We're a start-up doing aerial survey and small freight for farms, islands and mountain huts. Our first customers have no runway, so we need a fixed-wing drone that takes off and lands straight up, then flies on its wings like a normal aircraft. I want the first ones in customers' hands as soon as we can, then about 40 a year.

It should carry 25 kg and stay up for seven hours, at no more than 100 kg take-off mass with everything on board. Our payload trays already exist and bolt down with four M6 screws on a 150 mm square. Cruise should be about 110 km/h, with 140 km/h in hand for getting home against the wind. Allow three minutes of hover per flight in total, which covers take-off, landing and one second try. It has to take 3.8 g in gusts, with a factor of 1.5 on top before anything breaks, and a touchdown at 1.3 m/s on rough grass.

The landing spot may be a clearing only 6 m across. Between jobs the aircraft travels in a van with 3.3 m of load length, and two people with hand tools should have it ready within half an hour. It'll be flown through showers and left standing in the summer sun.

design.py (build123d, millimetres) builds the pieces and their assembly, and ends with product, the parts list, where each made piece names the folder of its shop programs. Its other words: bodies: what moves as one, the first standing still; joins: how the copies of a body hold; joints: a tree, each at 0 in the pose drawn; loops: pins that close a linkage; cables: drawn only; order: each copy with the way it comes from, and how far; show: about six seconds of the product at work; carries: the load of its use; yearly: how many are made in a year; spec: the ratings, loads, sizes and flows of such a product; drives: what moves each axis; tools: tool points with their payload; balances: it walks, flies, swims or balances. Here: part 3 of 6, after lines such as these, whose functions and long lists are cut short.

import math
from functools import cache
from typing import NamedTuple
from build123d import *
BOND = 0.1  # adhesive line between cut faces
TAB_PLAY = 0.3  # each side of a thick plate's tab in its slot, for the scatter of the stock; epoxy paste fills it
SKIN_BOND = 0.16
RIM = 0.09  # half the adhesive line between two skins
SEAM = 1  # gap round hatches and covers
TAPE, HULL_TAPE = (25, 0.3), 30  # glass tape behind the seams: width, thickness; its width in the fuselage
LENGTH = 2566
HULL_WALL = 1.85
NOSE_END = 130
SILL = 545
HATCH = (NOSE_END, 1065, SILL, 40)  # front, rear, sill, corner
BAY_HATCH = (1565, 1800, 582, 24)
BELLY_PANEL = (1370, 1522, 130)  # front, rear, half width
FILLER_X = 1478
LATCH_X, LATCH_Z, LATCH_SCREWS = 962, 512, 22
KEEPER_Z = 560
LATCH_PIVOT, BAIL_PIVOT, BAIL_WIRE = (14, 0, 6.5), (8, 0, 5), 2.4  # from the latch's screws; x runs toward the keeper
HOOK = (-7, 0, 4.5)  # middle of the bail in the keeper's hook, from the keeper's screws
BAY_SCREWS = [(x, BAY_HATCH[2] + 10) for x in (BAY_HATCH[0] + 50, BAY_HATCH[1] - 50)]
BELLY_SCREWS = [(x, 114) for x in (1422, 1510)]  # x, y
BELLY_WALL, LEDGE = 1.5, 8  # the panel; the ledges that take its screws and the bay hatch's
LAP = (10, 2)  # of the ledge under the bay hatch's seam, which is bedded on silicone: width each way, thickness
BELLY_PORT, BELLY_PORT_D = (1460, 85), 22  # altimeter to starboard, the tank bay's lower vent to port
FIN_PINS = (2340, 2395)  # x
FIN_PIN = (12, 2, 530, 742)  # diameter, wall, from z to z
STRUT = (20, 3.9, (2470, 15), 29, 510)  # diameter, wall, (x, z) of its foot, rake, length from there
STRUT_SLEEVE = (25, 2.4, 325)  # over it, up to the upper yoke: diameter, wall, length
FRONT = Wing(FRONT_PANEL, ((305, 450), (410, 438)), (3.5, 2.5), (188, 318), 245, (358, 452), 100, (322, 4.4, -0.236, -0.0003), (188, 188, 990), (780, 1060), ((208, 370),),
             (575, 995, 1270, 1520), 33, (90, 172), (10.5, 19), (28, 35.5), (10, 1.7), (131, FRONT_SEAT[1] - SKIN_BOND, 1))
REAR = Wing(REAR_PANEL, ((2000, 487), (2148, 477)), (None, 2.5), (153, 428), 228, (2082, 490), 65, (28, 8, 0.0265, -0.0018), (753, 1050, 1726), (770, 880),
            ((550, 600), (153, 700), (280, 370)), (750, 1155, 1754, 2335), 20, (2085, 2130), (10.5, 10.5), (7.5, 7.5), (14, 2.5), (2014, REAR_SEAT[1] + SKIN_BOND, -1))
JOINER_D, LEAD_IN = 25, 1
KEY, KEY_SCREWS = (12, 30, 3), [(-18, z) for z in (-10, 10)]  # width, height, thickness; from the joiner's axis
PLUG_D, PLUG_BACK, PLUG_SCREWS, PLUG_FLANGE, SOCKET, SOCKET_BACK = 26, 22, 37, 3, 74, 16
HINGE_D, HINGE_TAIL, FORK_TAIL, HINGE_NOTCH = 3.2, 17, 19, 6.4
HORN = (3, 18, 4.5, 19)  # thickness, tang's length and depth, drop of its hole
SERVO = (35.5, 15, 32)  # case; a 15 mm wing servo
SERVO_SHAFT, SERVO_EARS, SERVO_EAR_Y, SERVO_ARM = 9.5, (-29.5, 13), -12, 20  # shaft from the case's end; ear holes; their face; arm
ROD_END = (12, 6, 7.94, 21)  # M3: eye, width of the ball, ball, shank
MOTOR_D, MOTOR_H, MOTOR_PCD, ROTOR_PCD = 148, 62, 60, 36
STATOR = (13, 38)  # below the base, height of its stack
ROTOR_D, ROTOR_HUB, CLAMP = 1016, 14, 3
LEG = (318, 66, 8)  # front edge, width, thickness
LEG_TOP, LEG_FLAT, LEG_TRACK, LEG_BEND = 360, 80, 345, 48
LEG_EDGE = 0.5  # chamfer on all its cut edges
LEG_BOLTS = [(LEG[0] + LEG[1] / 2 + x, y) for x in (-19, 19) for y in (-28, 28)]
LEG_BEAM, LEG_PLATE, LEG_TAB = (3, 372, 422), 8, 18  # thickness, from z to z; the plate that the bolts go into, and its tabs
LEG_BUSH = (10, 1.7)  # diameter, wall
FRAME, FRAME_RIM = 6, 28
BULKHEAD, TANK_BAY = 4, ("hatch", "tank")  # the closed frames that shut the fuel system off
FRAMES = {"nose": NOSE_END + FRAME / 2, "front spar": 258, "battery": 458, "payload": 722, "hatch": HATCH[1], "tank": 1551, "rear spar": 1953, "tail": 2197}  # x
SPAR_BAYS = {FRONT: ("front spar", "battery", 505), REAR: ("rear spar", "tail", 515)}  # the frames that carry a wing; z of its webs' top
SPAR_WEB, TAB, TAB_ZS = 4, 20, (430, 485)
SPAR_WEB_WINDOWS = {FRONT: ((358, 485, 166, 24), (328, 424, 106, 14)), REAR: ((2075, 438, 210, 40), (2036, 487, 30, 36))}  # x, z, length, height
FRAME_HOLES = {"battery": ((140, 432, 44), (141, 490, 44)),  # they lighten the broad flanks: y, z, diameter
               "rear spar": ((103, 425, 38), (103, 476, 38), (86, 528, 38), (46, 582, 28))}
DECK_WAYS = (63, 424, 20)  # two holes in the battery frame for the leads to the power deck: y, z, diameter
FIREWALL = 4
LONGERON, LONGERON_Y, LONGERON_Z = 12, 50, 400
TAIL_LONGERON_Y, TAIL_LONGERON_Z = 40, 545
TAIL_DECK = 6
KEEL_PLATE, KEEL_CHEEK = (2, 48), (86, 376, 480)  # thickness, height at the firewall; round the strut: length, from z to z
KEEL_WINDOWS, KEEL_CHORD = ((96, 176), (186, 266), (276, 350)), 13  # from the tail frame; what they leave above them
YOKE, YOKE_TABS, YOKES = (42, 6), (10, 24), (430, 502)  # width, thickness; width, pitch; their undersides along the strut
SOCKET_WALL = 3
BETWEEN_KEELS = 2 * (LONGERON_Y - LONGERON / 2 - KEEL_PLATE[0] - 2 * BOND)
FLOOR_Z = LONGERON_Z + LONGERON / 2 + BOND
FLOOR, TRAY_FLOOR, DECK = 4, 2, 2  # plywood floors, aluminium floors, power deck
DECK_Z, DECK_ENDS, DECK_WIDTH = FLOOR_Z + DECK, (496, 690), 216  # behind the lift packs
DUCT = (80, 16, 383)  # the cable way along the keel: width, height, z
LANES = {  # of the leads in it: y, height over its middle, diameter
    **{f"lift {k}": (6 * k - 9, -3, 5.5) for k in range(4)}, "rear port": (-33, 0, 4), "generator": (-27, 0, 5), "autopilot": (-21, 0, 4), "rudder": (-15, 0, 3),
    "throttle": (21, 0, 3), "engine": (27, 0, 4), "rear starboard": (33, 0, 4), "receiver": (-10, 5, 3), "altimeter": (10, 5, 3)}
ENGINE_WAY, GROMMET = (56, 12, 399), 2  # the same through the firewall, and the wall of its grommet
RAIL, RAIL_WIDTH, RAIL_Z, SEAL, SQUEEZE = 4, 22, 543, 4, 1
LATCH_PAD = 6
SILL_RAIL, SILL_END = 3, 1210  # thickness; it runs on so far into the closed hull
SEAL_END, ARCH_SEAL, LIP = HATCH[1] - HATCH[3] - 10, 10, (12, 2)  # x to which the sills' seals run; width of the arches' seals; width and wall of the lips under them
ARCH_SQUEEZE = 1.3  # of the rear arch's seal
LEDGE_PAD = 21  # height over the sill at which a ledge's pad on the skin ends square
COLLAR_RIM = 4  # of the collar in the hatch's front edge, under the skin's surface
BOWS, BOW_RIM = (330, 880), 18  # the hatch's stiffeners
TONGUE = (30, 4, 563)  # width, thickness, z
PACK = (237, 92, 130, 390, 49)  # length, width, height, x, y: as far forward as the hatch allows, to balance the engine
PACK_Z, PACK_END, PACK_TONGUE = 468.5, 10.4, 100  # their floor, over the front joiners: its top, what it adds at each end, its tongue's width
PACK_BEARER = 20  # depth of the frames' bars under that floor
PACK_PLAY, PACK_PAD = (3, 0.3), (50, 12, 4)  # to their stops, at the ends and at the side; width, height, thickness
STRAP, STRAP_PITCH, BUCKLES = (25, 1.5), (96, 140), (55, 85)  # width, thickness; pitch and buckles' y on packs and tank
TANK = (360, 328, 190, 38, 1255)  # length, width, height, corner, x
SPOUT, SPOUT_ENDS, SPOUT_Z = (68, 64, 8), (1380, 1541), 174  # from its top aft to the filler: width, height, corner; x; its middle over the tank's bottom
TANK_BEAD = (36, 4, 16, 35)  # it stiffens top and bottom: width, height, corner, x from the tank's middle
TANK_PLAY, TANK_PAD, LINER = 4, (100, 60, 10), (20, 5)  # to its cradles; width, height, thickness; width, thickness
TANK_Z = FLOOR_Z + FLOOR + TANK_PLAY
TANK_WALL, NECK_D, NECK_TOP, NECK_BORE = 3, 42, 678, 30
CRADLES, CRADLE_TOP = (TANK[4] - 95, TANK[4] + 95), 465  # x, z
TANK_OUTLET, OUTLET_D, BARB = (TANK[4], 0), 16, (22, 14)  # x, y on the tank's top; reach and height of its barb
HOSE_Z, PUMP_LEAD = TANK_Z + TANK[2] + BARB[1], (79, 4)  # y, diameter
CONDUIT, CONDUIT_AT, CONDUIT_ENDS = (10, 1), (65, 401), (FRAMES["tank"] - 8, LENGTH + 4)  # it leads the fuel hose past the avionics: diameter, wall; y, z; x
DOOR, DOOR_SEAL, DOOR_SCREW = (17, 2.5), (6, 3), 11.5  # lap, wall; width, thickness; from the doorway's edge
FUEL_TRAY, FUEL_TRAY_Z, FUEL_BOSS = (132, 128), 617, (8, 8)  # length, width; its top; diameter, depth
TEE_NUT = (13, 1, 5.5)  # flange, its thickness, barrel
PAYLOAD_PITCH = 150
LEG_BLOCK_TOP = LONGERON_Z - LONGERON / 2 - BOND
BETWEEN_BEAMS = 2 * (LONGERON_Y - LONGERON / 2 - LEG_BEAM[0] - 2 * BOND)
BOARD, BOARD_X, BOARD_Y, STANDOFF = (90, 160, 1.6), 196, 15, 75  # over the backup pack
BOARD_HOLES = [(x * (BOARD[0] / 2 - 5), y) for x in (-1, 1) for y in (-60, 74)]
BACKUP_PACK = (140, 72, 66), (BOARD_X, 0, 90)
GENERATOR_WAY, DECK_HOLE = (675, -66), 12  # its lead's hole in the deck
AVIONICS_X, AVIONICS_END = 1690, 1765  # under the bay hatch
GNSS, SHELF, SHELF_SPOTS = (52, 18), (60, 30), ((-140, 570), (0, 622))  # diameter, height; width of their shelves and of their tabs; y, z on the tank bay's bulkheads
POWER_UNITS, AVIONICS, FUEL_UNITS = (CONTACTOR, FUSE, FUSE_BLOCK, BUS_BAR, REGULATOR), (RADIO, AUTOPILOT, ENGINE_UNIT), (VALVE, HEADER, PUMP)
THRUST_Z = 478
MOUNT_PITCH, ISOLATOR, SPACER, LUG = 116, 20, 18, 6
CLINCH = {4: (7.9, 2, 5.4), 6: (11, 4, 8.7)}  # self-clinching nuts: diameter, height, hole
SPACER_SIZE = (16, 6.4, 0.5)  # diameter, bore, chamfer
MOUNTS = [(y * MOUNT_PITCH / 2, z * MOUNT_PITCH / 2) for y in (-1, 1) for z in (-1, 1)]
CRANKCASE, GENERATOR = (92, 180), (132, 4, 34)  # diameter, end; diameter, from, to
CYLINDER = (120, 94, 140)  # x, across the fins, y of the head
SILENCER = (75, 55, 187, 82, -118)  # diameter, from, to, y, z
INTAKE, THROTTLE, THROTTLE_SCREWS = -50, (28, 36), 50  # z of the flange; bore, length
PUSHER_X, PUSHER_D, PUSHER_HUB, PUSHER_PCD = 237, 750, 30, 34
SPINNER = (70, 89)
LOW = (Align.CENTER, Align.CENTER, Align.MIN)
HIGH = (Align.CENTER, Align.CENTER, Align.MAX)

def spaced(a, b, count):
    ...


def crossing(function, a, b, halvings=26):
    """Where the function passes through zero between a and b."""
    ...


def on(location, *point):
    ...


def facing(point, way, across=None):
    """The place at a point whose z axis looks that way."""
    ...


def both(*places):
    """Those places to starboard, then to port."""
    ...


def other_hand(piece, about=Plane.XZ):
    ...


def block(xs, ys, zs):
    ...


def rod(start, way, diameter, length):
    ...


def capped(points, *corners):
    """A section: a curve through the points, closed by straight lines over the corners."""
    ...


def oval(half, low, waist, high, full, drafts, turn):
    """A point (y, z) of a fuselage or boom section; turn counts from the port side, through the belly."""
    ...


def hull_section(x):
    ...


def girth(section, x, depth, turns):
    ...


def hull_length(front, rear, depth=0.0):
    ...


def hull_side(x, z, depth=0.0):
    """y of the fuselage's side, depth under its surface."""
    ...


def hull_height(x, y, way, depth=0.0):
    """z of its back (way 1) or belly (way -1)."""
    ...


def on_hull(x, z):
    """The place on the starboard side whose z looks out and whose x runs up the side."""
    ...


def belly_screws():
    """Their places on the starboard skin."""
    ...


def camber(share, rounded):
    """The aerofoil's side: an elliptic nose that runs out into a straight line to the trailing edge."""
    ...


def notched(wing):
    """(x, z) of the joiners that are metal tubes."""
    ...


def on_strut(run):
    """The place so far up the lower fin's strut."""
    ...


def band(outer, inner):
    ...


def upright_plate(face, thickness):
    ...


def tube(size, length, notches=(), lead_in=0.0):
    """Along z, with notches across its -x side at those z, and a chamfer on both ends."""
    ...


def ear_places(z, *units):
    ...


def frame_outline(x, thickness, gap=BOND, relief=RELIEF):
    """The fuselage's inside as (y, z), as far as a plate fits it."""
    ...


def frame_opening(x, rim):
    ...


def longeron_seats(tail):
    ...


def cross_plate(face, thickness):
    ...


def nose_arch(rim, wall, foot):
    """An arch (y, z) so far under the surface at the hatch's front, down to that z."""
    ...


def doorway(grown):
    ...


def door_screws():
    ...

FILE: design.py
def frame(name):
    """The rear wing's have a window; the front wing's carry the legs too, and near the keel are open only where leads pass.
    Those of the tank bay are closed, and the payload frame is a ring; under the hatch they end at the sill"""
    x, wing = FRAMES[name], next((wing for wing, bay in SPAR_BAYS.items() if name in bay), None)
    thickness, sill = BULKHEAD if name in TANK_BAY else FRAME, RAIL_Z - SILL_RAIL - BOND
    gap = BOND / 2 if name == "front spar" else BOND  # the nose's taper opens its bond line aft
    outline, opening, keel = frame_outline(x, thickness, gap), frame_opening(x, FRAME_RIM), FLOOR_Z + 2 * FLOOR
    with BuildSketch() as face:
        add(outline)
        if wing:
            top, corner = (PACK_Z - FLOOR - PACK_BEARER, 8) if wing is FRONT else (SPAR_BAYS[wing][2] - 10, 16)
            width, over = 2 * wing.web - 36, (Align.CENTER, Align.MIN)
            if name == "battery":
                with Locations(*((side * DECK_WAYS[0], DECK_WAYS[1]) for side in (-1, 1))):
                    Circle(DECK_WAYS[2] / 2, mode=Mode.SUBTRACT)
            else:
                with Locations((0, keel)):
                    RectangleRounded(width, top - keel, corner, align=over, mode=Mode.SUBTRACT)
            if name == "front spar":  # the battery floor's tongue lies in the sill of a second window
                with Locations((0, PACK_Z)):
                    RectangleRounded(width, SPAR_BAYS[wing][2] - PACK_Z, corner, align=over, mode=Mode.SUBTRACT)
                    Rectangle(PACK_TONGUE + 2 * TAB_PLAY, 2 * (FLOOR + BOND), mode=Mode.SUBTRACT)
            if name == "battery":  # the packs pass over it, between the webs
                with Locations((0, PACK_Z - FLOOR - BOND)):
                    RectangleRounded(2 * wing.web + SPAR_WEB + 3 * BOND, PACK[2], 5, align=over, mode=Mode.SUBTRACT)
            with Locations(*((side * wing.web, z) for side in (-1, 1) for z in TAB_ZS)):
                Rectangle(SPAR_WEB + 3 * BOND, TAB + 2 * BOND, mode=Mode.SUBTRACT)
            for y, z, d in FRAME_HOLES.get(name, ()):
                with Locations((-y, z), (y, z)):
                    Circle(d / 2, mode=Mode.SUBTRACT)
            if wing is REAR:
                with Locations((0, TAIL_LONGERON_Z)):
                    RectangleRounded(2 * TAIL_LONGERON_Y - 32, 56, 16, mode=Mode.SUBTRACT)
        elif name in TANK_BAY:
            with Locations(Pos(*SHELF_SPOTS[TANK_BAY.index(name)]) * Pos(0, FLOOR / 2)):
                Rectangle(SHELF[1] + 2 * BOND, FLOOR + 2 * BOND, mode=Mode.SUBTRACT)
            if name == "hatch":
                add(doorway(0), mode=Mode.SUBTRACT)
                with Locations(*door_screws()):
                    Circle(TEE_NUT[2] / 2, mode=Mode.SUBTRACT)
        else:
            with BuildSketch(mode=Mode.SUBTRACT):
                add(opening)
                with Locations((0, keel + 200)):
                    Rectangle(500, 400, mode=Mode.INTERSECT)
        if x >= FRAMES["battery"]:  # the duct begins behind the legs' plate
            with Locations((0, DUCT[2])):
                SlotOverall(*DUCT[:2], mode=Mode.SUBTRACT)
        if x < HATCH[1]:
            with Locations((0, sill + 150)):
                Rectangle(500, 300, mode=Mode.SUBTRACT)
        elif x < SILL_END:  # the sill rails pass through
            edge = hull_side(x, RAIL_Z, HULL_WALL + SKIN_BOND) - RAIL_WIDTH - 0.5
            with Locations(*((side * (edge + RAIL_WIDTH), RAIL_Z - SILL_RAIL / 2) for side in (-1, 1))):
                Rectangle(2 * RAIL_WIDTH, SILL_RAIL + 2 * BOND, mode=Mode.SUBTRACT)
        elif name in TANK_BAY:  # the lead to valve and pump is bonded into its hole
            with Locations((PUMP_LEAD[0], HOSE_Z)):
                Circle(PUMP_LEAD[1] / 2 + BOND, mode=Mode.SUBTRACT)
        if x > CONDUIT_ENDS[0]:
            with Locations(CONDUIT_AT):
                Circle(CONDUIT[0] / 2 + BOND, mode=Mode.SUBTRACT)
        with Locations(*longeron_seats(wing is REAR)):
            Rectangle(LONGERON + 2 * BOND, LONGERON + 2 * BOND, mode=Mode.SUBTRACT)
    return cross_plate(face.sketch, thickness)


def make_fuel_door():
    """It closes the tank bay, and draws out like a drawer with valve, header tank and pump, all above the fuel's level.
    The outlet and the straps' buckles are reached through its doorway"""
    (lap, wall), (length, width), face = DOOR, FUEL_TRAY, HATCH[1] - BULKHEAD / 2
    back, plate, groove, rib, well = face - DOOR_SEAL[1] + SQUEEZE, doorway(lap), doorway(DOOR_SEAL[0] + 1.5), doorway(-0.5), doorway(-0.5 - wall)
    with BuildPart() as door:
        extrude(Plane.YZ.offset(face) * plate, amount=back - wall - face)
        extrude(Plane.YZ.offset(face) * groove, amount=back - face, mode=Mode.SUBTRACT)
        with BuildSketch(Plane.YZ.offset(back)):  # a spigot locates it in the doorway
            add(rib)
            add(well, mode=Mode.SUBTRACT)
        extrude(amount=face + BULKHEAD - back)
        add(block((back, face + BULKHEAD + length), (-width / 2, width / 2), (FUEL_TRAY_Z - wall, FUEL_TRAY_Z)))
        with BuildSketch(Plane.XZ.offset(width / 2 - wall), Plane.XZ.offset(-width / 2)):
            Polygon((back, FUEL_TRAY_Z), (face + BULKHEAD + length, FUEL_TRAY_Z), (face + BULKHEAD + length, FUEL_TRAY_Z + 5), (back, FUEL_TRAY_Z + 42), align=None)
        extrude(amount=wall)
        with Locations(*ear_places(FUEL_TRAY_Z, *FUEL_UNITS)):
            Cylinder(FUEL_BOSS[0] / 2, FUEL_BOSS[1], align=HIGH)
            Cylinder(1.2, FUEL_BOSS[1], align=HIGH, mode=Mode.SUBTRACT)
        with Locations(*(Pos(face, y, z) * Rot(0, 90, 0) for y, z in door_screws())):
            Cylinder(2.25, 12, mode=Mode.SUBTRACT)
    return door.part


def make_door_seal():
    outer, inner = doorway(DOOR_SEAL[0] + 0.5), doorway(0.5)
    with BuildSketch() as face:
        add(outer)
        add(inner, mode=Mode.SUBTRACT)
    return cross_plate(face.sketch, DOOR_SEAL[1])


def duct_seal(lanes):
    """Sealant that is cast round the leads in a bulkhead's slot, with a bead on both faces."""
    with BuildPart() as plug:
        for x, grown, thickness in ((-BULKHEAD / 2, -BOND, BULKHEAD), (BULKHEAD / 2, 2 * GROMMET, GROMMET), (-BULKHEAD / 2 - GROMMET, 2 * GROMMET, GROMMET)):
            with BuildSketch(Plane.YZ.offset(x)):
                SlotOverall(DUCT[0] + grown, DUCT[1] + grown)
                for y, z, d in (LANES[name] for name in lanes):
                    with Locations((y, z)):
                        Circle((d + BOND) / 2, mode=Mode.SUBTRACT)
            extrude(amount=thickness)
    return plug.part


def make_front_duct_seal():
    return duct_seal([name for name in LANES if name != "altimeter"])


def make_rear_duct_seal():
    return duct_seal(LANES)


@cache
def make_receiver_shelf():
    """Its tab stands in a bulkhead, whose face is x = 0"""
    with BuildPart() as shelf:
        with BuildSketch() as face:
            with Locations((SHELF[0] / 2 + BOND, 0)):
                Rectangle(SHELF[0], SHELF[0])
            fillet(face.vertices().group_by(Axis.X)[-1], 20)
            Rectangle(2 * BULKHEAD, SHELF[1])
        extrude(amount=FLOOR)
    return shelf.part


def make_firewall():
    outline = frame_outline(LENGTH - FIREWALL / 2, FIREWALL)
    with BuildSketch() as face:
        add(outline)
        with Locations(*longeron_seats(True)):
            Rectangle(LONGERON + 2 * BOND, LONGERON + 2 * BOND, mode=Mode.SUBTRACT)
        with Locations(*((y, THRUST_Z + z) for y, z in MOUNTS)):
            Circle(CLINCH[6][2] / 2, mode=Mode.SUBTRACT)
        with Locations(CONDUIT_AT):
            Circle(CONDUIT[0] / 2 + BOND, mode=Mode.SUBTRACT)
        with Locations((0, ENGINE_WAY[2])):
            SlotOverall(*(size + 2 * (GROMMET + BOND) for size in ENGINE_WAY[:2]), mode=Mode.SUBTRACT)
    return cross_plate(face.sketch, FIREWALL)


def longeron(length):
    with BuildPart() as piece:
        with BuildSketch():
            RectangleRounded(LONGERON, LONGERON, 1)
            Rectangle(LONGERON - 2, LONGERON - 2, mode=Mode.SUBTRACT)
        extrude(amount=length)
    return piece.part


def bay(fore, aft):
    """The clear length between two frames."""
    return FRAMES[fore] + FRAME / 2 + BOND, (FRAMES[aft] - FRAME / 2 if aft else LENGTH - FIREWALL) - BOND


def spar_web(wing):
    """One of the two webs through which a wing's joiners carry the fuselage"""
    (a, b), top = bay(*SPAR_BAYS[wing][:2]), SPAR_BAYS[wing][2]
    with BuildSketch() as face:
        with Locations(((a + b) / 2, (FLOOR_Z + FLOOR + top) / 2)):
            Rectangle(b - a, top - FLOOR_Z - FLOOR)
        with Locations(*(((a + b) / 2, z) for z in TAB_ZS)):
            Rectangle(b - a + 2 * FRAME, TAB)
        with Locations(*wing.joiners):
            Circle(JOINER_D / 2 + BOND, mode=Mode.SUBTRACT)
        with Locations(*notched(wing)):
            with Locations(*KEY_SCREWS):
                Circle(1.5, mode=Mode.SUBTRACT)  # M3
        with Locations(wing.plug):
            Circle(PLUG_BACK / 2 + 0.2, mode=Mode.SUBTRACT)
            with GridLocations(PLUG_SCREWS, 0, 2, 1):
                Circle(1.5, mode=Mode.SUBTRACT)  # M3
        for x, z, length, height in SPAR_WEB_WINDOWS[wing]:
            with Locations((x, z)):
                RectangleRounded(length, height, 6, mode=Mode.SUBTRACT)
    return upright_plate(face.sketch, SPAR_WEB)


def floor(span, width, thickness, holes=(), windows=()):
    """A floor or deck with round holes (x, y, diameter) and windows (x, y, length, width)"""
    with BuildPart() as piece:
        with BuildSketch():
            with Locations((sum(span) / 2, 0)):
                RectangleRounded(span[1] - span[0], width, 8)
            for x, y, d in holes:
                with Locations((x, y)):
                    Circle(d / 2, mode=Mode.SUBTRACT)
            for x, y, length, wide in windows:
                with Locations((x, y)):
                    RectangleRounded(length, wide, 8, mode=Mode.SUBTRACT)
        extrude(amount=thickness)
    return piece.part


def ear_holes(*units):
    return [(*tuple(place.position)[:2], CLINCH[4][2]) for place in ear_places(0, *units)]


def payload_nuts():
    return [(sum(bay("payload", "hatch")) / 2 + x * PAYLOAD_PITCH / 2, y * PAYLOAD_PITCH / 2) for x in (-1, 1) for y in (-1, 1)]


def make_nose_floor():
    return floor(bay("nose", "front spar"), 168, TRAY_FLOOR, ear_holes(BACKUP_PACK) + [(BOARD_X + x, y, 3.2) for x, y in BOARD_HOLES], [(BOARD_X, 0, 48, 104)])


def make_power_deck():
    return floor(DECK_ENDS, DECK_WIDTH, DECK, ear_holes(*POWER_UNITS) + [(*GENERATOR_WAY, DECK_HOLE)], [(631, 0, 100, 42), (535, 0, 36, 36), (525, 80, 40, 36), (525, -80, 40, 36)])


def make_battery_floor():
    """It lies on the two frames that carry the front wing"""
    fore, aft = (PACK[3] + way * (PACK[0] / 2 + PACK_END) for way in (-1, 1))
    plain = floor((fore, aft), 2 * PACK[4] + PACK[1], FLOOR, windows=[(PACK[3] + x, side * PACK[4], 72, 48) for x in (-66, 18) for side in (-1, 1)])
    with BuildPart() as piece:
        add(plain)
        with Locations((fore, 0)):
            Box(2 * FRAME, PACK_TONGUE, FLOOR, align=LOW)
    return piece.part


@cache
def make_pack_stop():
    """Two of them, one on the other, stand between the lift packs and at their ends"""
    with BuildPart() as stop:
        with BuildSketch():
            with Locations((PACK[3], 0)):
                RectangleRounded(PACK[0] + 2 * PACK_END, 2 * PACK[4] + 60, 3)
            with Locations(*((PACK[3], side * PACK[4]) for side in (-1, 1))):
                Rectangle(PACK[0] + 2 * PACK_PLAY[0], PACK[1] + 2 * PACK_PLAY[1], mode=Mode.SUBTRACT)
        extrude(amount=FRAME)
    return stop.part


def make_payload_floor():
    span = bay("payload", "hatch")
    return floor(span, 250, TRAY_FLOOR, [(*spot, CLINCH[6][2]) for spot in payload_nuts()], [(sum(span) / 2 + x, y, 94, 24 if y else 76) for x in (-107, 0, 107) for y in (-103, 0, 103)])


def tank_section(grown):
    with BuildSketch() as face:
        with Locations((0, TANK_Z + TANK[2] / 2)):
            RectangleRounded(TANK[1] + 2 * grown, TANK[2] + 2 * grown, TANK[3] + grown)
    return face.sketch


def cradle(x):
    """Half a frame, into whose foam liner the straps draw the tank"""
    outline, seat = frame_outline(x, FRAME), tank_section(TANK_PLAY)
    with BuildSketch() as face:
        add(outline)
        with Locations((0, CRADLE_TOP + 150)):
            Rectangle(500, 300, mode=Mode.SUBTRACT)
        add(seat, mode=Mode.SUBTRACT)
        with Locations((0, DUCT[2])):
            SlotOverall(*DUCT[:2], mode=Mode.SUBTRACT)
        with Locations(*longeron_seats(False)):
            Rectangle(LONGERON + 2 * BOND, LONGERON + 2 * BOND, mode=Mode.SUBTRACT)
    return cross_plate(face.sketch, FRAME)


def make_avionics_floor():
    fore = bay("tank", "rear spar")[0]
    windows = [(fore + 26, y, 40, width) for y, width in ((-82, 40), (0, 80), (82, 40))] + [(AVIONICS_X, y, length, width) for y, length, width in ((-84, 70, 36), (-22, 76, 34), (24, 76, 32), (86, 126, 36))]
    return floor((fore, AVIONICS_END), 224, TRAY_FLOOR, ear_holes(*AVIONICS), windows)


@cache
def make_tail_deck():
    """Two of them, over and under the tail longerons, hold the upper fin's pins."""
    return floor(bay("tail", None), 2 * TAIL_LONGERON_Y + LONGERON, TAIL_DECK, [(x, 0, FIN_PIN[0] + 2 * BOND) for x in FIN_PINS], [(2258, 0, 90, 56), (sum(FIN_PINS) / 2, 0, 20, 56), (2488, 0, 120, 56)])

@cache
def make_keel_plate():
    """Two of them, along the longerons, carry the strut's yokes between tail frame and firewall"""
    (a, b), (thickness, height), (cheek, low, high), foot = bay("tail", None), KEEL_PLATE, KEEL_CHEEK, LONGERON_Z - LONGERON / 2
    top = lambda x: high + (foot + height - high) * (x - a - cheek) / (b - a - cheek)
    with BuildSketch() as face:
        Polygon((a, low), (a + cheek, low), (a + cheek + 50, foot), (b, foot), (b, top(b)), (a + cheek, high), (a, high), align=None)
        fillet(face.vertices(), 3)
        for run in YOKES:
            with Locations(Location(on(on_strut(run), 0, 0, YOKE[1] / 2)[::2], STRUT[3])):
                with GridLocations(YOKE_TABS[1], 0, 2, 1):
                    Rectangle(YOKE_TABS[0] + 2 * BOND, YOKE[1] + 2 * TAB_PLAY, mode=Mode.SUBTRACT)
        for fore, aft in KEEL_WINDOWS:
            with BuildSketch(mode=Mode.SUBTRACT) as window:
                Polygon((a + fore, foot + LONGERON), (a + aft, foot + LONGERON), *((a + x, top(a + x) - KEEL_CHORD) for x in (aft, fore)), align=None)
                with Locations(Location((a + fore, top(a + fore) - KEEL_CHORD), math.degrees(math.atan2(foot + LONGERON + KEEL_CHORD - top(a + fore), aft - fore)))):
                    Rectangle(3 * (aft - fore), KEEL_CHORD / 2, mode=Mode.SUBTRACT)  # a diagonal
                fillet(window.vertices(), 3)
    return upright_plate(face.sketch, thickness)


def yoke(bore):
    """Tabbed into both keel plates, two of them take the strut's bending"""
    with BuildPart() as plate:
        with BuildSketch():
            RectangleRounded(YOKE[0], BETWEEN_KEELS, 3)
            with GridLocations(YOKE_TABS[1], 0, 2, 1):
                Rectangle(YOKE_TABS[0], BETWEEN_KEELS + 2 * (BOND + KEEL_PLATE[0]))
            Circle(bore / 2 + BOND, mode=Mode.SUBTRACT)
            with GridLocations(0, 2 * BETWEEN_KEELS / 3, 1, 2):
                Circle(8, mode=Mode.SUBTRACT)
        extrude(amount=YOKE[1])
    return plate.part


def make_lower_yoke():
    return yoke(STRUT_SLEEVE[0])


def make_upper_yoke():
    """The sleeve's end bears on it."""
    return yoke(STRUT[0])


def make_strut_socket():
    """It spaces the yokes and guides the strut from one to the other"""
    with BuildPart() as socket:
        with BuildSketch():
            Circle(STRUT_SLEEVE[0] / 2 + SOCKET_WALL)
            Rectangle(SOCKET_WALL, BETWEEN_KEELS)
            with GridLocations(0, BETWEEN_KEELS - SOCKET_WALL, 1, 2):
                Rectangle(YOKE_TABS[1], SOCKET_WALL)
            Circle(STRUT_SLEEVE[0] / 2 + 2 * BOND, mode=Mode.SUBTRACT)
        extrude(amount=YOKES[1] - YOKES[0] - YOKE[1] - 2 * BOND)
    return socket.part


def rail(low, thickness, end):
    """A strip along the starboard side of the hatchway"""
    xs = [HATCH[0] + FRAME + 6 + (end - HATCH[0] - FRAME - 6) * t ** 1.5 for t in spaced(0, 1, 24)]
    outer = [(x, hull_side(x, low + thickness, HULL_WALL + SKIN_BOND)) for x in xs]
    inner = [(x, y - RAIL_WIDTH) for x, y in outer]
    with BuildPart() as strip:
        with BuildSketch():
            with BuildLine():
                Spline(*outer)
                Line(outer[-1], inner[-1])
                Spline(*inner)
                Line(inner[0], outer[0])
            make_face()
        extrude(amount=thickness, dir=(0, 0, 1))
    return strip.part


@cache
def make_sill_rail():
    """Bonded to the skin and to four frames, it is the fuselage's upper chord along the hatchway."""
    return rail(RAIL_Z - SILL_RAIL, SILL_RAIL, SILL_END)


@cache
def make_hatch_seal():
    return rail(RAIL_Z, SEAL, SEAL_END)


@cache
def make_hatch_rail():
    return rail(RAIL_Z + SEAL - SQUEEZE, RAIL, SEAL_END)


def hatch_bow(x):
    """An arch under the hatch, standing on its rails"""
    outline, opening = frame_outline(x, FLOOR, SKIN_BOND, relief=0), frame_opening(x, BOW_RIM)
    with BuildSketch() as face:
        add(outline)
        add(opening, mode=Mode.SUBTRACT)
        with Locations((0, RAIL_Z + SEAL - SQUEEZE + RAIL + BOND + 150)):
            Rectangle(500, 300, mode=Mode.INTERSECT)
    return cross_plate(face.sketch, FLOOR)


def make_hatch_tongue():
    """A collar that is bonded under the hatch's front and presses on the nose frame's seal, and a tongue that reaches through that frame"""
    width, thickness, z = TONGUE
    root = NOSE_END + LIP[0] + 2
    inside, arch = hull_length(NOSE_END - 4, root + 40, HULL_WALL + SKIN_BOND), nose_arch(COLLAR_RIM - 20, 20, RAIL_Z + SEAL - SQUEEZE)
    with BuildPart() as tongue:
        extrude(Plane.YZ.offset(NOSE_END + SEAM) * arch, amount=ARCH_SEAL + 0.5, dir=(1, 0, 0))
        add(block((root - FRAME, root), (-width / 2, width / 2), (hull_section(NOSE_END)[3] - COLLAR_RIM + 1, z + 60)))
        add(block((root, root + 20), (-width / 2, width / 2), (z - thickness / 2, z + 60)))
        add(inside, mode=Mode.INTERSECT)
        with BuildSketch(Plane.XZ):
            Polygon((root, z - thickness / 2), (root, z + thickness / 2), (NOSE_END, z + thickness / 2), (NOSE_END - 4, z), (NOSE_END - 4, z - thickness / 2), align=None)
        extrude(amount=width / 2, both=True)
    return tongue.part


def make_front_arch_seal():
    """Foam tape, uncompressed, as it lies on the nose frame's lip."""
    return cross_plate(nose_arch(COLLAR_RIM - SQUEEZE - BOND, SEAL, SILL - SEAM), ARCH_SEAL)


def hatch_end(inset, start):
    """The hatchway's rear end from that x on, seen from the side, so far inside its edge."""
    _, rear, sill, corner = HATCH
    with BuildSketch() as face:
        with Locations((rear - 150, sill + 150)):
            RectangleRounded(300 - 2 * inset, 300 - 2 * inset, corner - inset)
        with Locations((start - 200, sill + 150)):
            Rectangle(400, 400, mode=Mode.SUBTRACT)
    return face.sketch


def under_hatch_end(depth):
    return hull_length(SEAL_END - 20, HATCH[1] + 20, HULL_WALL + depth)


@cache
def make_hatch_ledge_starboard():
    """Bonded to the bulkhead and the skin, it carries the seal round the hatchway's rear corner and arch"""
    seat, start, end = SEAL - ARCH_SQUEEZE + BOND, SEAL_END + 1.5, HATCH[1] - BULKHEAD / 2 - BOND
    outer, rebate, inner, flange = map(under_hatch_end, (SKIN_BOND, seat, seat + LIP[1], LEDGE))
    edge, opening, heights = hatch_end(0, SEAL_END - 5), hatch_end(LIP[0] + 2, SEAL_END - 5), (RAIL_Z + BOND, 800)
    with BuildPart() as rebated:
        extrude(Plane.XZ * edge, amount=300, both=True)
        add(block((start, HATCH[1]), (-300, 300), (SILL + LEDGE_PAD, 800)))
        add(rebate, mode=Mode.SUBTRACT)
    with BuildPart() as hollow:
        add(block((start - 5, end - LIP[1]), (-10, 300), (RAIL_Z - 10, 800)))
        add(inner, mode=Mode.INTERSECT)
    with BuildPart() as strip:
        add(block((start, end), (RIM, 300), heights))
        extrude(Plane.XZ * opening, amount=300, both=True, mode=Mode.SUBTRACT)
        add(outer, mode=Mode.INTERSECT)
        for cut in (flange, rebated.part, hollow.part):
            add(cut, mode=Mode.SUBTRACT)
    return strip.part


def make_hatch_ledge_port():
    return other_hand(make_hatch_ledge_starboard())


def make_rear_arch_seal():
    """Foam tape, uncompressed, as it lies on both ledges; its ends meet the sills' seals."""
    (outer, inner), edge, opening = map(under_hatch_end, (-ARCH_SQUEEZE, SEAL - ARCH_SQUEEZE)), hatch_end(2, SEAL_END + BOND), hatch_end(2 + ARCH_SEAL, SEAL_END - 5)
    with BuildPart() as tape:
        with BuildSketch(Plane.XZ):
            add(edge)
            add(opening, mode=Mode.SUBTRACT)
        extrude(amount=300, both=True)
        add(outer, mode=Mode.INTERSECT)
        add(inner, mode=Mode.SUBTRACT)
    return tape.part


@cache
def make_latch_pad():
    """Bonded behind the skin for the screws of a latch or keeper"""
    with BuildPart() as pad:
        with BuildSketch():
            RectangleRounded(12, LATCH_SCREWS + 20, 3)
            with GridLocations(0, LATCH_SCREWS, 1, 2):
                Circle(1.1, mode=Mode.SUBTRACT)
        extrude(amount=LATCH_PAD)
    return pad.part


def ledge(xs, ys, zs, screws, lap=None):
    """A strip within those bounds that is bonded inside the starboard skin, and takes a cover's screws; a thin lap, seen from the side, may run on from it"""
    outer, thin, inner = (hull_length(xs[0] - 55, xs[1] + 55, HULL_WALL + SKIN_BOND + depth) for depth in (0, LAP[1], LEDGE))
    with BuildPart() as strip:
        if lap:
            extrude(Plane.XZ.offset(-RIM) * lap, amount=300, dir=(0, 1, 0))
            add(thin, mode=Mode.SUBTRACT)
        add(block(xs, ys, zs))
        add(outer, mode=Mode.INTERSECT)
        add(inner, mode=Mode.SUBTRACT)
        with Locations(*screws):
            Cylinder(1.2, 3 * LEDGE, mode=Mode.SUBTRACT)
    return strip.part


@cache
def make_belly_ledge_starboard():
    (fore, y), (aft, _) = BELLY_SCREWS
    return ledge((fore - 10, aft + 10), (y - 13, y + 11), (350, 420), belly_screws())


def make_belly_ledge_port():
    return other_hand(make_belly_ledge_starboard())


@cache
def make_bay_ledge_starboard():
    front, rear, sill, corner = BAY_HATCH
    with BuildSketch() as lap:
        with Locations(((front + rear) / 2, sill + 150)):
            RectangleRounded(rear - front + 2 * LAP[0], 300 + 2 * LAP[0], corner + LAP[0])
            RectangleRounded(rear - front - 2 * LAP[0], 300 - 2 * LAP[0], corner - LAP[0], mode=Mode.SUBTRACT)
    return ledge((front + 36, rear - 36), (20, 300), (sill - 3, sill + 17), [on_hull(x, z) for x, z in BAY_SCREWS], lap.sketch)


def make_bay_ledge_port():
    return other_hand(make_bay_ledge_starboard())


def belly_port():
    """The middle of a port's outer face, looking down."""
    x, y = BELLY_PORT
    return facing((x, y, round(hull_height(x, y - BELLY_PORT_D / 2, -1)) - 3), (0, 0, -1), (1, 0, 0))


def make_belly_panel():
    front, rear, half = BELLY_PANEL
    strips = []
    for x in spaced(front, rear, 3):
        turn = crossing(lambda turn: oval(*hull_section(x), turn)[0] - half, 0.25, 0.5)
        outer, inner = (girth(hull_section, x, -RIM - wall, spaced(0.5 - turn, turn, 20)) for wall in (BELLY_WALL, 0))
        strips.append(band(outer, inner))
    with BuildPart() as panel:
        loft(strips)
        with Locations(*both(belly_port())):
            Cylinder(BELLY_PORT_D / 2, 14, align=HIGH)
            Cylinder(8.15, 14, align=HIGH, mode=Mode.SUBTRACT)
        with Locations(*both(*belly_screws())):
            Cylinder(1.7, 8, mode=Mode.SUBTRACT)
    return panel.part


# ---------------------------------------------------------------- Legs, tank and engine mounts

def leg_line():
    """The strap's outer face from the middle to a foot: the corner of the bend, the foot, and the slope between."""
    corner, foot = Vector(LEG_FLAT, LEG_TOP), Vector(LEG_TRACK, 0)
    slope = math.atan2(corner.Y, foot.X - corner.X)
    return corner, foot + (corner - foot).normalized() * (LEG[2] - LEG_EDGE) / math.tan(slope), slope


def make_leg_strap():
    (corner, foot, slope), (x, width, thickness) = leg_line(), LEG
    inner = [corner - Vector(math.tan(slope / 2), 1) * thickness, foot - Vector(math.sin(slope), math.cos(slope)) * thickness]
    with BuildPart() as strap:
        with BuildSketch(Plane.YZ.offset(x)):
            with BuildLine():
                for (knee, end), radius in (((corner, foot), LEG_BEND + thickness), (inner, LEG_BEND)):
                    FilletPolyline((-end.X, end.Y), (-knee.X, knee.Y), knee, end, radius=radius)
                for side in (-1, 1):
                    Line((side * foot.X, foot.Y), (side * inner[1].X, inner[1].Y))
            make_face()
        extrude(amount=width, dir=(1, 0, 0))
        chamfer(strap.edges().filter_by(Axis.X).sort_by(Axis.Z)[:4], LEG_EDGE)
        chamfer(strap.faces().filter_by(Plane.YZ).edges(), LEG_EDGE)
        with Locations(*((*spot, LEG_TOP) for spot in LEG_BOLTS)):
            Cylinder(3.3, 2 * thickness, mode=Mode.SUBTRACT)
    return strap.part


def make_leg_pad():
    """It fills the room between the flat strap and the round belly."""
    x, width, _ = LEG
    belly = hull_length(x - 10, x + width + 10, -RIM)
    with BuildPart() as pad:
        with BuildSketch(Plane.XY.offset(LEG_TOP)):
            with Locations((x + width / 2, 0)):
                RectangleRounded(width, 2 * LEG_FLAT - 60, 6)
            with Locations(*LEG_BOLTS):
                Circle(LEG_BUSH[0] / 2 + BOND, mode=Mode.SUBTRACT)
        extrude(amount=30)
        add(belly, mode=Mode.SUBTRACT)
    return pad.part


def make_leg_block():
    """It fills the room between the belly and the legs' plate, round the bolts' bushes"""
    x, width, _ = LEG
    inside, half = hull_length(x - 10, x + width + 10, HULL_WALL + SKIN_BOND), BETWEEN_BEAMS / 2
    with BuildPart() as piece:
        add(block((x, x + width), (-half, half), (LEG_TOP, LEG_BLOCK_TOP)))
        add(inside, mode=Mode.INTERSECT)
        add(block((x, x + width), (-HULL_TAPE / 2 - 1, HULL_TAPE / 2 + 1), (LEG_TOP, hull_height(x, HULL_TAPE / 2, -1, HULL_WALL + 2 * SKIN_BOND + TAPE[1]))), mode=Mode.SUBTRACT)
        add(block((x, x + width), (-18, 18), (DUCT[2] - DUCT[1] / 2 - 4, LEG_BLOCK_TOP)), mode=Mode.SUBTRACT)
        with Locations(*((*spot, LEG_BLOCK_TOP) for spot in LEG_BOLTS)):
            Cylinder(LEG_BUSH[0] / 2 + BOND, 40, align=HIGH, mode=Mode.SUBTRACT)
    return piece.part


@cache
def make_leg_beam():
    """Two of them, along the longerons, carry the legs' plate from frame to frame"""
    (a, b), (thickness, low, high) = bay(*SPAR_BAYS[FRONT][:2]), LEG_BEAM
    with BuildSketch() as face:
        with Locations(((a + b) / 2, (low + high) / 2)):
            RectangleRounded(b - a, high - low, 3)
        with Locations(*((x, LEG_BLOCK_TOP + BOND + LEG_PLATE / 2) for x, _ in LEG_BOLTS[::2])):
            Rectangle(LEG_TAB + 2 * BOND, LEG_PLATE + 2 * TAB_PLAY, mode=Mode.SUBTRACT)
    return upright_plate(face.sketch, thickness)


def make_leg_plate():
    """Tabbed into both beams; the legs' bolts draw the strap and its bushes against it"""
    x, width, _ = LEG
    with BuildPart() as plate:
        with BuildSketch():
            with Locations(*((bolt, 0) for bolt, _ in LEG_BOLTS[::2])):
                Rectangle(LEG_TAB, BETWEEN_BEAMS + 2 * (BOND + LEG_BEAM[0]))
            with Locations((x + width / 2, 0)):
                RectangleRounded(width, BETWEEN_BEAMS, 3)
                RectangleRounded(width - 24, 32, 8, mode=Mode.SUBTRACT)
            with Locations(*LEG_BOLTS):
                Circle(3, mode=Mode.SUBTRACT)  # M6
        extrude(amount=LEG_PLATE)
    return plate.part


@cache
def make_leg_bush():
    return tube(LEG_BUSH, LEG_BLOCK_TOP + BOND - LEG_TOP)


def tank_body(depth=0.0):
    (length, width, height, corner, x), (fore, aft) = TANK, SPOUT_ENDS
    with BuildPart() as spout:
        with Locations(((fore + aft) / 2 - x, 0, SPOUT_Z)):
            Box(aft - fore - 2 * depth, SPOUT[0] - 2 * depth, SPOUT[1] - 2 * depth)
        fillet(spout.edges(), SPOUT[2] - depth)
    with BuildPart() as bead:
        with Locations((TANK_BEAD[3], 0, height / 2)):
            Box(TANK_BEAD[0] - 2 * depth, width - corner - 2 * depth, height + 2 * (TANK_BEAD[1] - depth))
        fillet(bead.edges(), TANK_BEAD[2] - depth)
    with BuildPart() as body:
        with Locations((0, 0, height / 2)):
            Box(length - 2 * depth, width - 2 * depth, height - 2 * depth)
        fillet(body.edges(), corner - depth)
        add([spout.part, bead.part])
        fillet(body.edges(Select.NEW), 2 + depth)
        with Locations((FILLER_X - x, 0, SPOUT_Z)):
            Cylinder(NECK_D / 2 - depth, NECK_TOP - TANK_Z - SPOUT_Z - depth, align=LOW)
        fillet(body.faces().sort_by()[-1].edges(), TANK_WALL + 1 - depth)
        fillet(body.faces().filter_by(Plane.XY).sort_by()[-2].inner_wires()[0].edges(), 2 + depth)
    return body.part


def tank_holes():
    """Filler and outlet: point, way in, diameter."""
    return [((FILLER_X - TANK[4], 0, NECK_TOP - TANK_Z), (0, 0, -1), NECK_BORE), ((TANK_OUTLET[0] - TANK[4], TANK_OUTLET[1], TANK[2]), (0, 0, -1), OUTLET_D)]


def make_tank():
    """20 litres, short and wide against the front bulkhead, close behind the centre of gravity"""
    outer, inner = tank_body(), tank_body(TANK_WALL)
    with BuildPart() as tank:
        add(outer)
        add(inner, mode=Mode.SUBTRACT)
        add([rod(*hole, 2 * TANK_WALL) for hole in tank_holes()], mode=Mode.SUBTRACT)
    return tank.part


@cache
def make_engine_spacer():
    with BuildPart() as spacer:
        Cylinder(SPACER_SIZE[0] / 2, SPACER, align=LOW)
        chamfer(spacer.edges().filter_by(GeomType.CIRCLE), SPACER_SIZE[2])
        Cylinder(SPACER_SIZE[1] / 2, SPACER, align=LOW, mode=Mode.SUBTRACT)
    return spacer.part


def make_power_board():
    """Master switch, fused branches, two avionics supplies and both stop circuits"""
    with BuildPart() as board:
        with BuildSketch():
            with Locations((0, BOARD_Y)):
                Rectangle(*BOARD[:2])
            with Locations(*BOARD_HOLES):
                Circle(1.6, mode=Mode.SUBTRACT)
        extrude(amount=BOARD[2])
    return board.part


def make_front_spar_frame():
    return frame("front spar")


def make_battery_frame():
    return frame("battery")


def make_payload_frame():
    return frame("payload")


def make_hatch_frame():
    return frame("hatch")


def make_tank_frame():
    return frame("tank")


def make_rear_spar_frame():
    return frame("rear spar")


def make_tail_frame():
    return frame("tail")


@cache
def make_longeron():
    return longeron(LENGTH - NOSE_END)


@cache
def make_tail_longeron():
    return longeron(LENGTH - FRAMES["rear spar"] + FRAME / 2)


@cache
def make_front_spar_web():
    return spar_web(FRONT)


@cache
def make_rear_spar_web():
    return spar_web(REAR)


def make_front_cradle():
    return cradle(CRADLES[0])


def make_rear_cradle():
    return cradle(CRADLES[1])


def make_front_hatch_bow():
    return hatch_bow(BOWS[0])


def make_rear_hatch_bow():
    return hatch_bow(BOWS[1])


# ---------------------------------------------------------------- Bought: fasteners

def hexagon(across_flats):
    with BuildSketch() as face:
        RegularPolygon(across_flats / 2, 6, major_radius=False)
    return face.sketch


@cache
def cap_screw(d, length):
    """ISO 4762"""
    head, key = {3: (5.5, 2.5), 5: (8.5, 4), 6: (10, 5)}[d]
    with BuildPart() as screw:
        Cylinder(head / 2, d, align=LOW)
        Cylinder(d / 2, length, align=HIGH)
        extrude(Pos(0, 0, d) * hexagon(key), amount=-0.55 * d, mode=Mode.SUBTRACT)
    return screw.part


@cache
def button_screw(d, length):
    """ISO 7380"""
    head, height, key = {3: (5.7, 1.65, 2), 4: (7.6, 2.2, 2.5), 6: (10.5, 3.3, 4)}[d]
    with BuildPart() as screw:
        Cylinder(head / 2, height, align=LOW)
        fillet(screw.faces().sort_by()[-1].edges(), 0.85 * height)
        Cylinder(d / 2, length, align=HIGH)
        extrude(Pos(0, 0, height) * hexagon(key), amount=-0.6 * height, mode=Mode.SUBTRACT)
    return screw.part


@cache
def tapping_screw(d, length):
    """ISO 7049"""
    head, height = {2.2: (4.2, 1.83), 2.9: (5.5, 2.41)}[d]
    with BuildPart() as screw:
        Cylinder(head / 2, height, align=LOW)
        fillet(screw.faces().sort_by()[-1].edges(), height / 2)
        Cylinder(d / 2, length, align=HIGH)
        chamfer(screw.faces().sort_by()[0].edges(), 0.4 * d)
        with Locations(Pos(0, 0, height), Pos(0, 0, height) * Rot(0, 0, 90)):
            Box(head / 2, d / 5, height, mode=Mode.SUBTRACT)
    return screw.part


@cache
def nut(d, across_flats, height):
    with BuildPart() as piece:
        extrude(hexagon(across_flats), amount=height)
        Cylinder(d / 2, height, align=LOW, mode=Mode.SUBTRACT)
    return piece.part


@cache
def turned(*steps, bore=0.0):
    """A round part from its steps (diameter, from z, to z)."""
    with BuildPart() as piece:
        for d, low, high in steps:
            with Locations((0, 0, low)):
                Cylinder(d / 2, high - low, align=LOW)
        if bore:
            Cylinder(bore / 2, 500, mode=Mode.SUBTRACT)
    return piece.part


@cache
def clinch_nut(d):
    body, height, shank = CLINCH[d]
    return turned((body, 0, height), (shank, -0.9, 0), bore=d)


@cache
def make_board_standoff():
    """Hexagon standoff M3, tapped at both ends."""
    return nut(3, 5.5, STANDOFF)


# ---------------------------------------------------------------- Bought: linkages and latches

@cache
def make_servo_case():
    """Its shaft lies along y, and its arm in the plane y = 0."""
    length, thickness, height = SERVO
    with BuildPart() as case:
        with Locations((SERVO_SHAFT - length / 2, -4 - height / 2)):
            Box(length, height, thickness)
        fillet(case.edges().filter_by(Axis.Y), 1.5)
        with Locations((sum(SERVO_EARS) / 2, SERVO_EAR_Y - 1)):
            Box(SERVO_EARS[1] - SERVO_EARS[0] + 6.4, 2, thickness)
        with Locations(Pos(0, -4, 0) * Rot(90, 0, 0)):
            Cylinder(5.5, 4)
            Cylinder(3.05, 16, mode=Mode.SUBTRACT)
        with Locations(*(Pos(x, SERVO_EAR_Y, 0) * Rot(90, 0, 0) for x in SERVO_EARS)):
            Cylinder(1.2, 6, mode=Mode.SUBTRACT)
    return case.part


@cache
def make_servo_arm():
    """The 25-tooth output shaft with its aluminium arm."""
    with BuildPart() as arm:
        with BuildSketch(Plane.XZ):
            Circle(5)
            with Locations((0, -SERVO_ARM / 2)):
                SlotCenterToCenter(SERVO_ARM, 7, rotation=90)
            with Locations((0, -SERVO_ARM)):
                Circle(1.5, mode=Mode.SUBTRACT)  # M3
        extrude(amount=HORN[0] / 2, both=True)
        with Locations(Rot(90, 0, 0)):
            Cylinder(3, 11.9, align=LOW)
    return arm.part


@cache
def make_rod_end():
    """Its bore runs along y, its shank points to -z."""
    eye, _, ball, shank = ROD_END
    with BuildPart() as body:
        with Locations(Rot(90, 0, 0)):
            Cylinder(eye / 2, 4.5)
        with Locations((0, 0, -shank)):
            Cylinder(2.25, shank - ball / 2, align=LOW)
            Cylinder(2.75, 11, align=LOW)
            Cylinder(1.5, 10, align=LOW, mode=Mode.SUBTRACT)
        Sphere(ball / 2 + 0.03, mode=Mode.SUBTRACT)
    return body.part


@cache
def make_rod_end_ball():
    _, width, ball, _ = ROD_END
    with BuildPart() as piece:
        Sphere(ball / 2)
        Box(ball, width, ball, mode=Mode.INTERSECT)
        with Locations(Rot(90, 0, 0)):
            Cylinder(1.5, width, mode=Mode.SUBTRACT)
    return piece.part


@cache
def make_hinge_fork():
    """The fixed half of a pin hinge that is bonded into two drilled holes; its axis is y."""
    with BuildPart() as fork:
        with Locations(Rot(90, 0, 0)):
            Cylinder(2.2, 4.8)
        with Locations((-2, 0)):
            Box(4, 4.8, HINGE_D)
        with Locations(Rot(0, -90, 0)):
            Cylinder(HINGE_D / 2, FORK_TAIL, align=LOW)
        Box(5, 2, 6, mode=Mode.SUBTRACT)
        with Locations(Rot(90, 0, 0)):
            Cylinder(0.6, 4.8)
    return fork.part


@cache
def make_hinge_tongue():
    with BuildPart() as tongue:
        with Locations(Rot(90, 0, 0)):
            Cylinder(2.2, 1.8)
        with Locations((2, 0)):
            Box(4, 1.8, 2.4)
        with Locations(Pos(3, 0, 0) * Rot(0, 90, 0)):
            Cylinder(HINGE_D / 2, HINGE_TAIL - 3, align=LOW)
        with Locations(Rot(90, 0, 0)):
            Cylinder(0.65, 4, mode=Mode.SUBTRACT)
    return tongue.part


def bail_place():
    """On the latch: the bail's pivot with x toward the hook; and the bail's length."""
    reach = Vector(on(on_hull(LATCH_X, LATCH_Z).inverse() * on_hull(LATCH_X, KEEPER_Z), *HOOK)) - Vector(BAIL_PIVOT)
    return Pos(BAIL_PIVOT) * Rot(0, -math.degrees(math.atan2(reach.Z, reach.X)), 0), reach.length


@cache
def make_latch_base():
    with BuildPart() as base:
        with BuildSketch():
            SlotOverall(LATCH_SCREWS + 9, 10, rotation=90)
            with Locations((4, 0)):
                RectangleRounded(28, 9, 2)
            with GridLocations(0, LATCH_SCREWS, 1, 2):
                Circle(1.6, mode=Mode.SUBTRACT)
        extrude(amount=1)
        with Locations((LATCH_PIVOT[0], 0, 0)):
            Box(6, 9, LATCH_PIVOT[2] + 2.5, align=LOW)
        with Locations(Pos(LATCH_PIVOT) * Rot(90, 0, 0)):
            Cylinder(1.5, 12.4)
    return base.part


@cache
def make_latch_lever():
    with BuildPart() as lever:
        with BuildSketch(Plane.XZ) as flank:
            Polygon((-22, 12.5), (-22, 11), (-12, 8.5), (5, 2), (19, 2), (19, 11), (-14, 11), align=None)
            fillet(flank.vertices().group_by(Axis.X)[-1], 3)
        extrude(amount=5.7, both=True)
        add(block((-16, 20), (-4.7, 4.7), (0, 10)), mode=Mode.SUBTRACT)
        with Locations(Pos(LATCH_PIVOT) * Rot(90, 0, 0)):
            Cylinder(1.55, 14, mode=Mode.SUBTRACT)
        with Locations(Pos(BAIL_PIVOT) * Rot(90, 0, 0)):
            Cylinder(BAIL_WIRE / 2 + 0.05, 14, mode=Mode.SUBTRACT)
    return lever.part


@cache
def make_latch_bail():
    length, half = bail_place()[1], 8.4
    with BuildPart() as bail:
        with BuildLine():
            path = FilletPolyline((0, -4), (0, -half), (length, -half), (length, half), (0, half), (0, 4), radius=2.2)
        with BuildSketch(Plane((0, -4, 0), z_dir=(0, 1, 0))):
            Circle(BAIL_WIRE / 2)
        sweep(path=path)
    return bail.part


@cache
def make_keeper():
    x, _, z = HOOK
    with BuildPart() as keeper:
        with BuildSketch():
            SlotOverall(LATCH_SCREWS + 9, 10, rotation=90)
            with GridLocations(0, LATCH_SCREWS, 1, 2):
                Circle(1.6, mode=Mode.SUBTRACT)
        extrude(amount=1)
        with BuildSketch(Plane.XZ) as hook:
            back, top = x - BAIL_WIRE / 2, z + BAIL_WIRE / 2 + 0.3
            Polygon((0, 0), (0, 1), (back, 1), (back, top), (x, top), (x, top + 1), (back - 1, top + 1), (back - 1, 0), align=None)
            fillet(hook.vertices().group_by(Axis.X)[0], 1.5)
        extrude(amount=5, both=True)
    return keeper.part


def strap(corners, buckle):
    """A closed strap with its buckle at that y, round the corners (y, z, radius) of a starboard half, from the top down."""
    with BuildSketch() as inside:
        Polygon(*((y, z) for y, z, _ in corners[::-1]), *((-y, z) for y, z, _ in corners), align=None)
        for y, z, radius in corners:
            fillet([v for v in inside.vertices() if math.hypot(abs(v.X) - y, v.Y - z) < 0.01], radius) if radius else None
    with BuildPart() as loop:
        with BuildSketch(Plane.YZ):
            offset(inside.sketch, 0.02 + STRAP[1])
            offset(inside.sketch, 0.02, mode=Mode.SUBTRACT)
        extrude(amount=STRAP[0] / 2, both=True)
        with Locations((0, buckle, corners[0][1] + STRAP[1] / 2)):
            Box(STRAP[0] + 8, 30, 6, align=LOW)
    return loop.part


@cache
def make_pack_strap():
    half = PACK[4] + PACK[1] / 2
    return strap([(half, PACK_Z + PACK[2], 6), (half, PACK_Z - FLOOR, 0)], BUCKLES[0])


@cache
def make_tank_strap():
    half, under = TANK[1] / 2, (LONGERON_Y + LONGERON / 2, LONGERON_Z - LONGERON / 2, 0)
    run, rise = half - TANK[3] - under[0], TANK_Z + TANK[3] - under[1]
    slope = math.atan2(rise, run) - math.asin(TANK[3] / math.hypot(run, rise))  # from the longeron to the tank's lower corner
    return strap([(half, TANK_Z + TANK[2], TANK[3]), (half, under[1] + (half - under[0]) * math.tan(slope), TANK[3]), under], BUCKLES[1])


@cache
def foam_pad(size):
    """Self-adhesive, uncompressed; its back is x = 0."""
    width, height, thickness = size
    with BuildPart() as pad:
        Box(thickness, width, height, align=(Align.MIN, Align.CENTER, Align.CENTER))
    return pad.part


@cache
def make_cradle_liner():
    """Foam tape, uncompressed, as it lies in a cradle."""
    outer, inner = tank_section(TANK_PLAY - BOND), tank_section(TANK_PLAY - BOND - LINER[1])
    with BuildSketch() as face:
        add(outer)
        add(inner, mode=Mode.SUBTRACT)
        with Locations((0, CRADLE_TOP + 150)):
            Rectangle(500, 300, mode=Mode.SUBTRACT)
    return cross_plate(face.sketch, LINER[0])

# ---------------------------------------------------------------- Bought: drives

@cache
def make_motor_base():
    """An outrunner of the U15 class. Its mounting face is z = 0; it hangs below it."""
    with BuildPart() as base:
        Cylinder(MOTOR_D / 2, 11, align=HIGH)
        chamfer(base.faces().sort_by()[-1].edges(), 2)
        Cylinder(23, sum(STATOR), align=HIGH)
        Cylinder(17.5, MOTOR_H, align=HIGH, mode=Mode.SUBTRACT)
        with PolarLocations(MOTOR_PCD / 2, 4, 45):
            Cylinder(3, 10, align=HIGH, mode=Mode.SUBTRACT)
        with PolarLocations(MOTOR_D / 2 - 7, 24):  # cooling slots
            Box(4, 11, 24, mode=Mode.SUBTRACT)
    return base.part


@cache
def make_motor_windings():
    with BuildPart() as stator:
        with BuildSketch(Plane.XY.offset(-STATOR[0])):
            Circle(46)
            with PolarLocations(54, 36):
                Rectangle(22, 6)
            Circle(23, mode=Mode.SUBTRACT)
        extrude(amount=-STATOR[1])
    return stator.part


@cache
def make_motor_bell():
    """With its magnets, its shaft and the propeller's seat."""
    with BuildPart() as bell:
        with Locations((0, 0, -12)):
            Cylinder(MOTOR_D / 2, MOTOR_H - 18, align=HIGH)
            chamfer(bell.faces().sort_by()[0].edges(), 2.5)
            Cylinder(66, STATOR[1] + 2, align=HIGH, mode=Mode.SUBTRACT)
        with Locations((0, 0, -MOTOR_H)):
            Cylinder(ROTOR_PCD / 2 + 7, 10, align=LOW)
            Cylinder(8.47, MOTOR_H - 1, align=LOW)
            Cylinder(7.5, ROTOR_HUB + CLAMP, align=HIGH)
            with PolarLocations(ROTOR_PCD / 2, 4, 45):
                Cylinder(2.5, 10, align=LOW, mode=Mode.SUBTRACT)
            with PolarLocations(48, 6):  # fan openings
                Cylinder(13, 13, align=LOW, mode=Mode.SUBTRACT)
    return bell.part


def propeller(chords, pitch, steepest, hub, bore, circle, screws):
    """Two blades along x, from (radius, chord); it pulls toward +z when it turns anticlockwise. The hub stands on z = 0."""
    sections = []
    for radius, width in chords:
        angle, depth = min(math.degrees(math.atan(pitch / math.tau / radius)), steepest), min(0.3, 0.07 + 7 / radius)
        side = [(width * (0.4 - t * t), math.copysign(1, t) * width * (depth * camber(t * t, 0.6) * (1 if t > 0 else 0.4) + 0.006 * t * t)) for t in spaced(-1, 1, 12)]
        sections.append(Pos(radius, 0, hub[1] / 2) * Rot(angle, 0, 0) * capped([(0, y, z) for y, z in side]))
    with BuildPart() as blade:
        loft(sections)
    with BuildPart() as piece:
        Cylinder(hub[0] / 2, hub[1], align=LOW)
        with PolarLocations(0, 2):
            add(blade.part)
        Cylinder(bore / 2 + 0.05, hub[1], align=LOW, mode=Mode.SUBTRACT)
        with PolarLocations(circle / 2, screws, 90 + 180 / screws):
            Cylinder(2.65, hub[1], align=LOW, mode=Mode.SUBTRACT)
    return piece.part


@cache
def make_lift_propeller_ccw():
    chords = ((16, 26), (40, 32), (80, 56), (150, 84), (250, 82), (360, 64), (450, 44), (492, 29), (ROTOR_D / 2, 12))
    return propeller(chords, 330, 18, (ROTOR_PCD + 18, ROTOR_HUB), 15, ROTOR_PCD, 4)


@cache
def make_lift_propeller_cw():
    return other_hand(make_lift_propeller_ccw())


def make_pusher_propeller():
    """It turns anticlockwise as seen from behind, which tightens the spinner's screw."""
    chords = ((14, 34), (45, 38), (100, 52), (180, 56), (270, 46), (340, 32), (PUSHER_D / 2, 14))
    return other_hand(propeller(chords, 380, 32, (SPINNER[0] - 6, PUSHER_HUB), 10, PUSHER_PCD, 6))


def make_crankcase():
    """A 170 cc opposed two-stroke twin with its generator, started at the spinner; x aft from the firewall, on the crank's axis."""
    (d, end), (x, fins, head), lugs = CRANKCASE, CYLINDER, ISOLATOR + SPACER
    with BuildPart() as case:
        with BuildSketch(Plane.YZ.offset(lugs)):
            for turn in (45, -45):
                SlotCenterToCenter(MOUNT_PITCH * math.sqrt(2), 22, rotation=turn)
            Circle(d / 2 + 10)
            with Locations(*MOUNTS):
                Circle(3.3, mode=Mode.SUBTRACT)
        extrude(amount=LUG)
        with BuildSketch(Plane.XY):
            Polygon((GENERATOR[2], 0), (end, 0), (end, 28), (end - 22, d / 2), (GENERATOR[2], d / 2), align=None)
        revolve(axis=Axis.X)
        with Locations(Pos(x, 0, 0) * Rot(90, 0, 0)):
            Cylinder(33, 2 * head - 24)
        for y in spaced(54, head - 22, 8):
            for side in (-1, 1):
                with BuildSketch(Plane.XZ.offset(side * y)):
                    with Locations((x, 0)):
                        RectangleRounded(fins, fins, 22)
                extrude(amount=1.25, both=True)
        with Locations(*((x, side * (head - 8), z) for side in (-1, 1) for z in spaced(-28, 28, 7) if abs(z) > 10)):  # the heads' fins
            Box(fins - 30, 16, 2.5)
        with Locations(*((x, side * SILENCER[3], -fins / 2 - 3) for side in (-1, 1))):  # exhaust ports
            Box(56, 30, 30, align=LOW)
        with Locations((x, 0, INTAKE)):
            Box(48, THROTTLE_SCREWS + 14, 24, align=LOW)
            with GridLocations(0, THROTTLE_SCREWS, 1, 2):
                Cylinder(2.5, 12, align=LOW, mode=Mode.SUBTRACT)
            Cylinder(THROTTLE[0] / 2, 24, align=LOW, mode=Mode.SUBTRACT)
        with Locations(Pos(end, 0, 0) * Rot(0, 90, 0)):
            Cylinder(12.55, 100, align=HIGH, mode=Mode.SUBTRACT)
    return case.part


def make_generator():
    d, fore, aft = GENERATOR
    with BuildPart() as drum:
        with Locations((0, 0, fore)):
            Cylinder(d / 2, aft - fore, align=LOW)
        chamfer(drum.edges().filter_by(GeomType.CIRCLE), 2)
        with Locations((0, 0, (fore + aft) / 2)):
            with PolarLocations(d / 2, 18, 10):
                Box(8, 8, 16, mode=Mode.SUBTRACT)
    return drum.part


@cache
def make_silencer():
    """It hangs from an exhaust port; y counts from its own axis."""
    d, fore, aft, _, z = SILENCER
    with BuildPart() as can:
        with Locations(Pos(fore, 0, z) * Rot(0, 90, 0)):
            Cylinder(d / 2, aft - fore, align=LOW)
        fillet(can.edges().filter_by(GeomType.CIRCLE), 6)
        with Locations((CYLINDER[0], 0, -CYLINDER[1] / 2 - 3)):
            Box(56, 30, 4, align=HIGH)
            Box(40, 22, 40, align=HIGH)
        with Locations((fore + 26, 0, z)):
            Cylinder(14, 74, align=HIGH)
            with Locations((0, 0, -20)):
                Cylinder(12.5, 60, align=HIGH, mode=Mode.SUBTRACT)
    return can.part


def make_crankshaft():
    """Along z from the firewall, with the propeller's flange and pilot."""
    with BuildPart() as crank:
        add(turned((25, CRANKCASE[1] - 99.9, PUSHER_X), (47, CRANKCASE[1] + 0.1, PUSHER_X), (10, PUSHER_X, PUSHER_X + 55)))
        with Locations((0, 0, PUSHER_X)):
            with PolarLocations(PUSHER_PCD / 2, 6, 30):
                Cylinder(2.5, 15, align=HIGH, mode=Mode.SUBTRACT)
        with Locations((0, 0, PUSHER_X + 55)):
            Cylinder(2.5, 18, align=HIGH, mode=Mode.SUBTRACT)
    return crank.part


def make_spinner_plate():
    with BuildPart() as plate:
        with BuildSketch():
            Circle(SPINNER[0] / 2)
            Circle(5.05, mode=Mode.SUBTRACT)
            with PolarLocations(PUSHER_PCD / 2, 6, 30):
                Circle(2.75, mode=Mode.SUBTRACT)
        extrude(amount=CLAMP)
    return plate.part


def make_spinner():
    radius, length = SPINNER[0] / 2, SPINNER[1]
    with BuildPart() as cone:
        with BuildSketch(Plane.XZ):
            with BuildLine():
                ThreePointArc((radius, 0), (0.78 * radius, length / 2), (4.8, length))
                Polyline((4.8, length), (4.5, length), (4.5, length - 10), (2.7, length - 10), (2.7, length - 16), (12, length - 16))
                ThreePointArc((12, length - 16), (0.78 * radius - 1.5, length / 2), (radius - 1.5, 0))
                Line((radius - 1.5, 0), (radius, 0))
            make_face()
        revolve(axis=Axis.Z)
    return cone.part


def make_throttle_body():
    """It hangs under the crankcase, with the servo forward; the butterfly's shaft lies along x."""
    bore, length = THROTTLE
    with BuildPart() as body:
        with BuildSketch():
            SlotOverall(THROTTLE_SCREWS + 14, bore + 8, rotation=90)
            with GridLocations(0, THROTTLE_SCREWS, 1, 2):
                Circle(2.75, mode=Mode.SUBTRACT)
        extrude(amount=-6)
        Cylinder(bore / 2 + 4, length + 34, align=HIGH)
        with Locations((-bore / 2 - 22, 0, -length / 2 - 6)):
            Box(42, 22, 34)
        with Locations(Pos(0, 0, -length / 2 - 6) * Rot(0, 90, 0)):
            Cylinder(6, bore + 24)
            Cylinder(3.05, bore + 20, mode=Mode.SUBTRACT)
        Cylinder(bore / 2, length + 34, align=HIGH, mode=Mode.SUBTRACT)
    return body.part


def make_butterfly():
    with BuildPart() as valve:
        Cylinder(THROTTLE[0] / 2 - 0.2, 1)
        with Locations(Rot(0, 90, 0)):
            Cylinder(3, THROTTLE[0] + 19.8)
    return valve.part
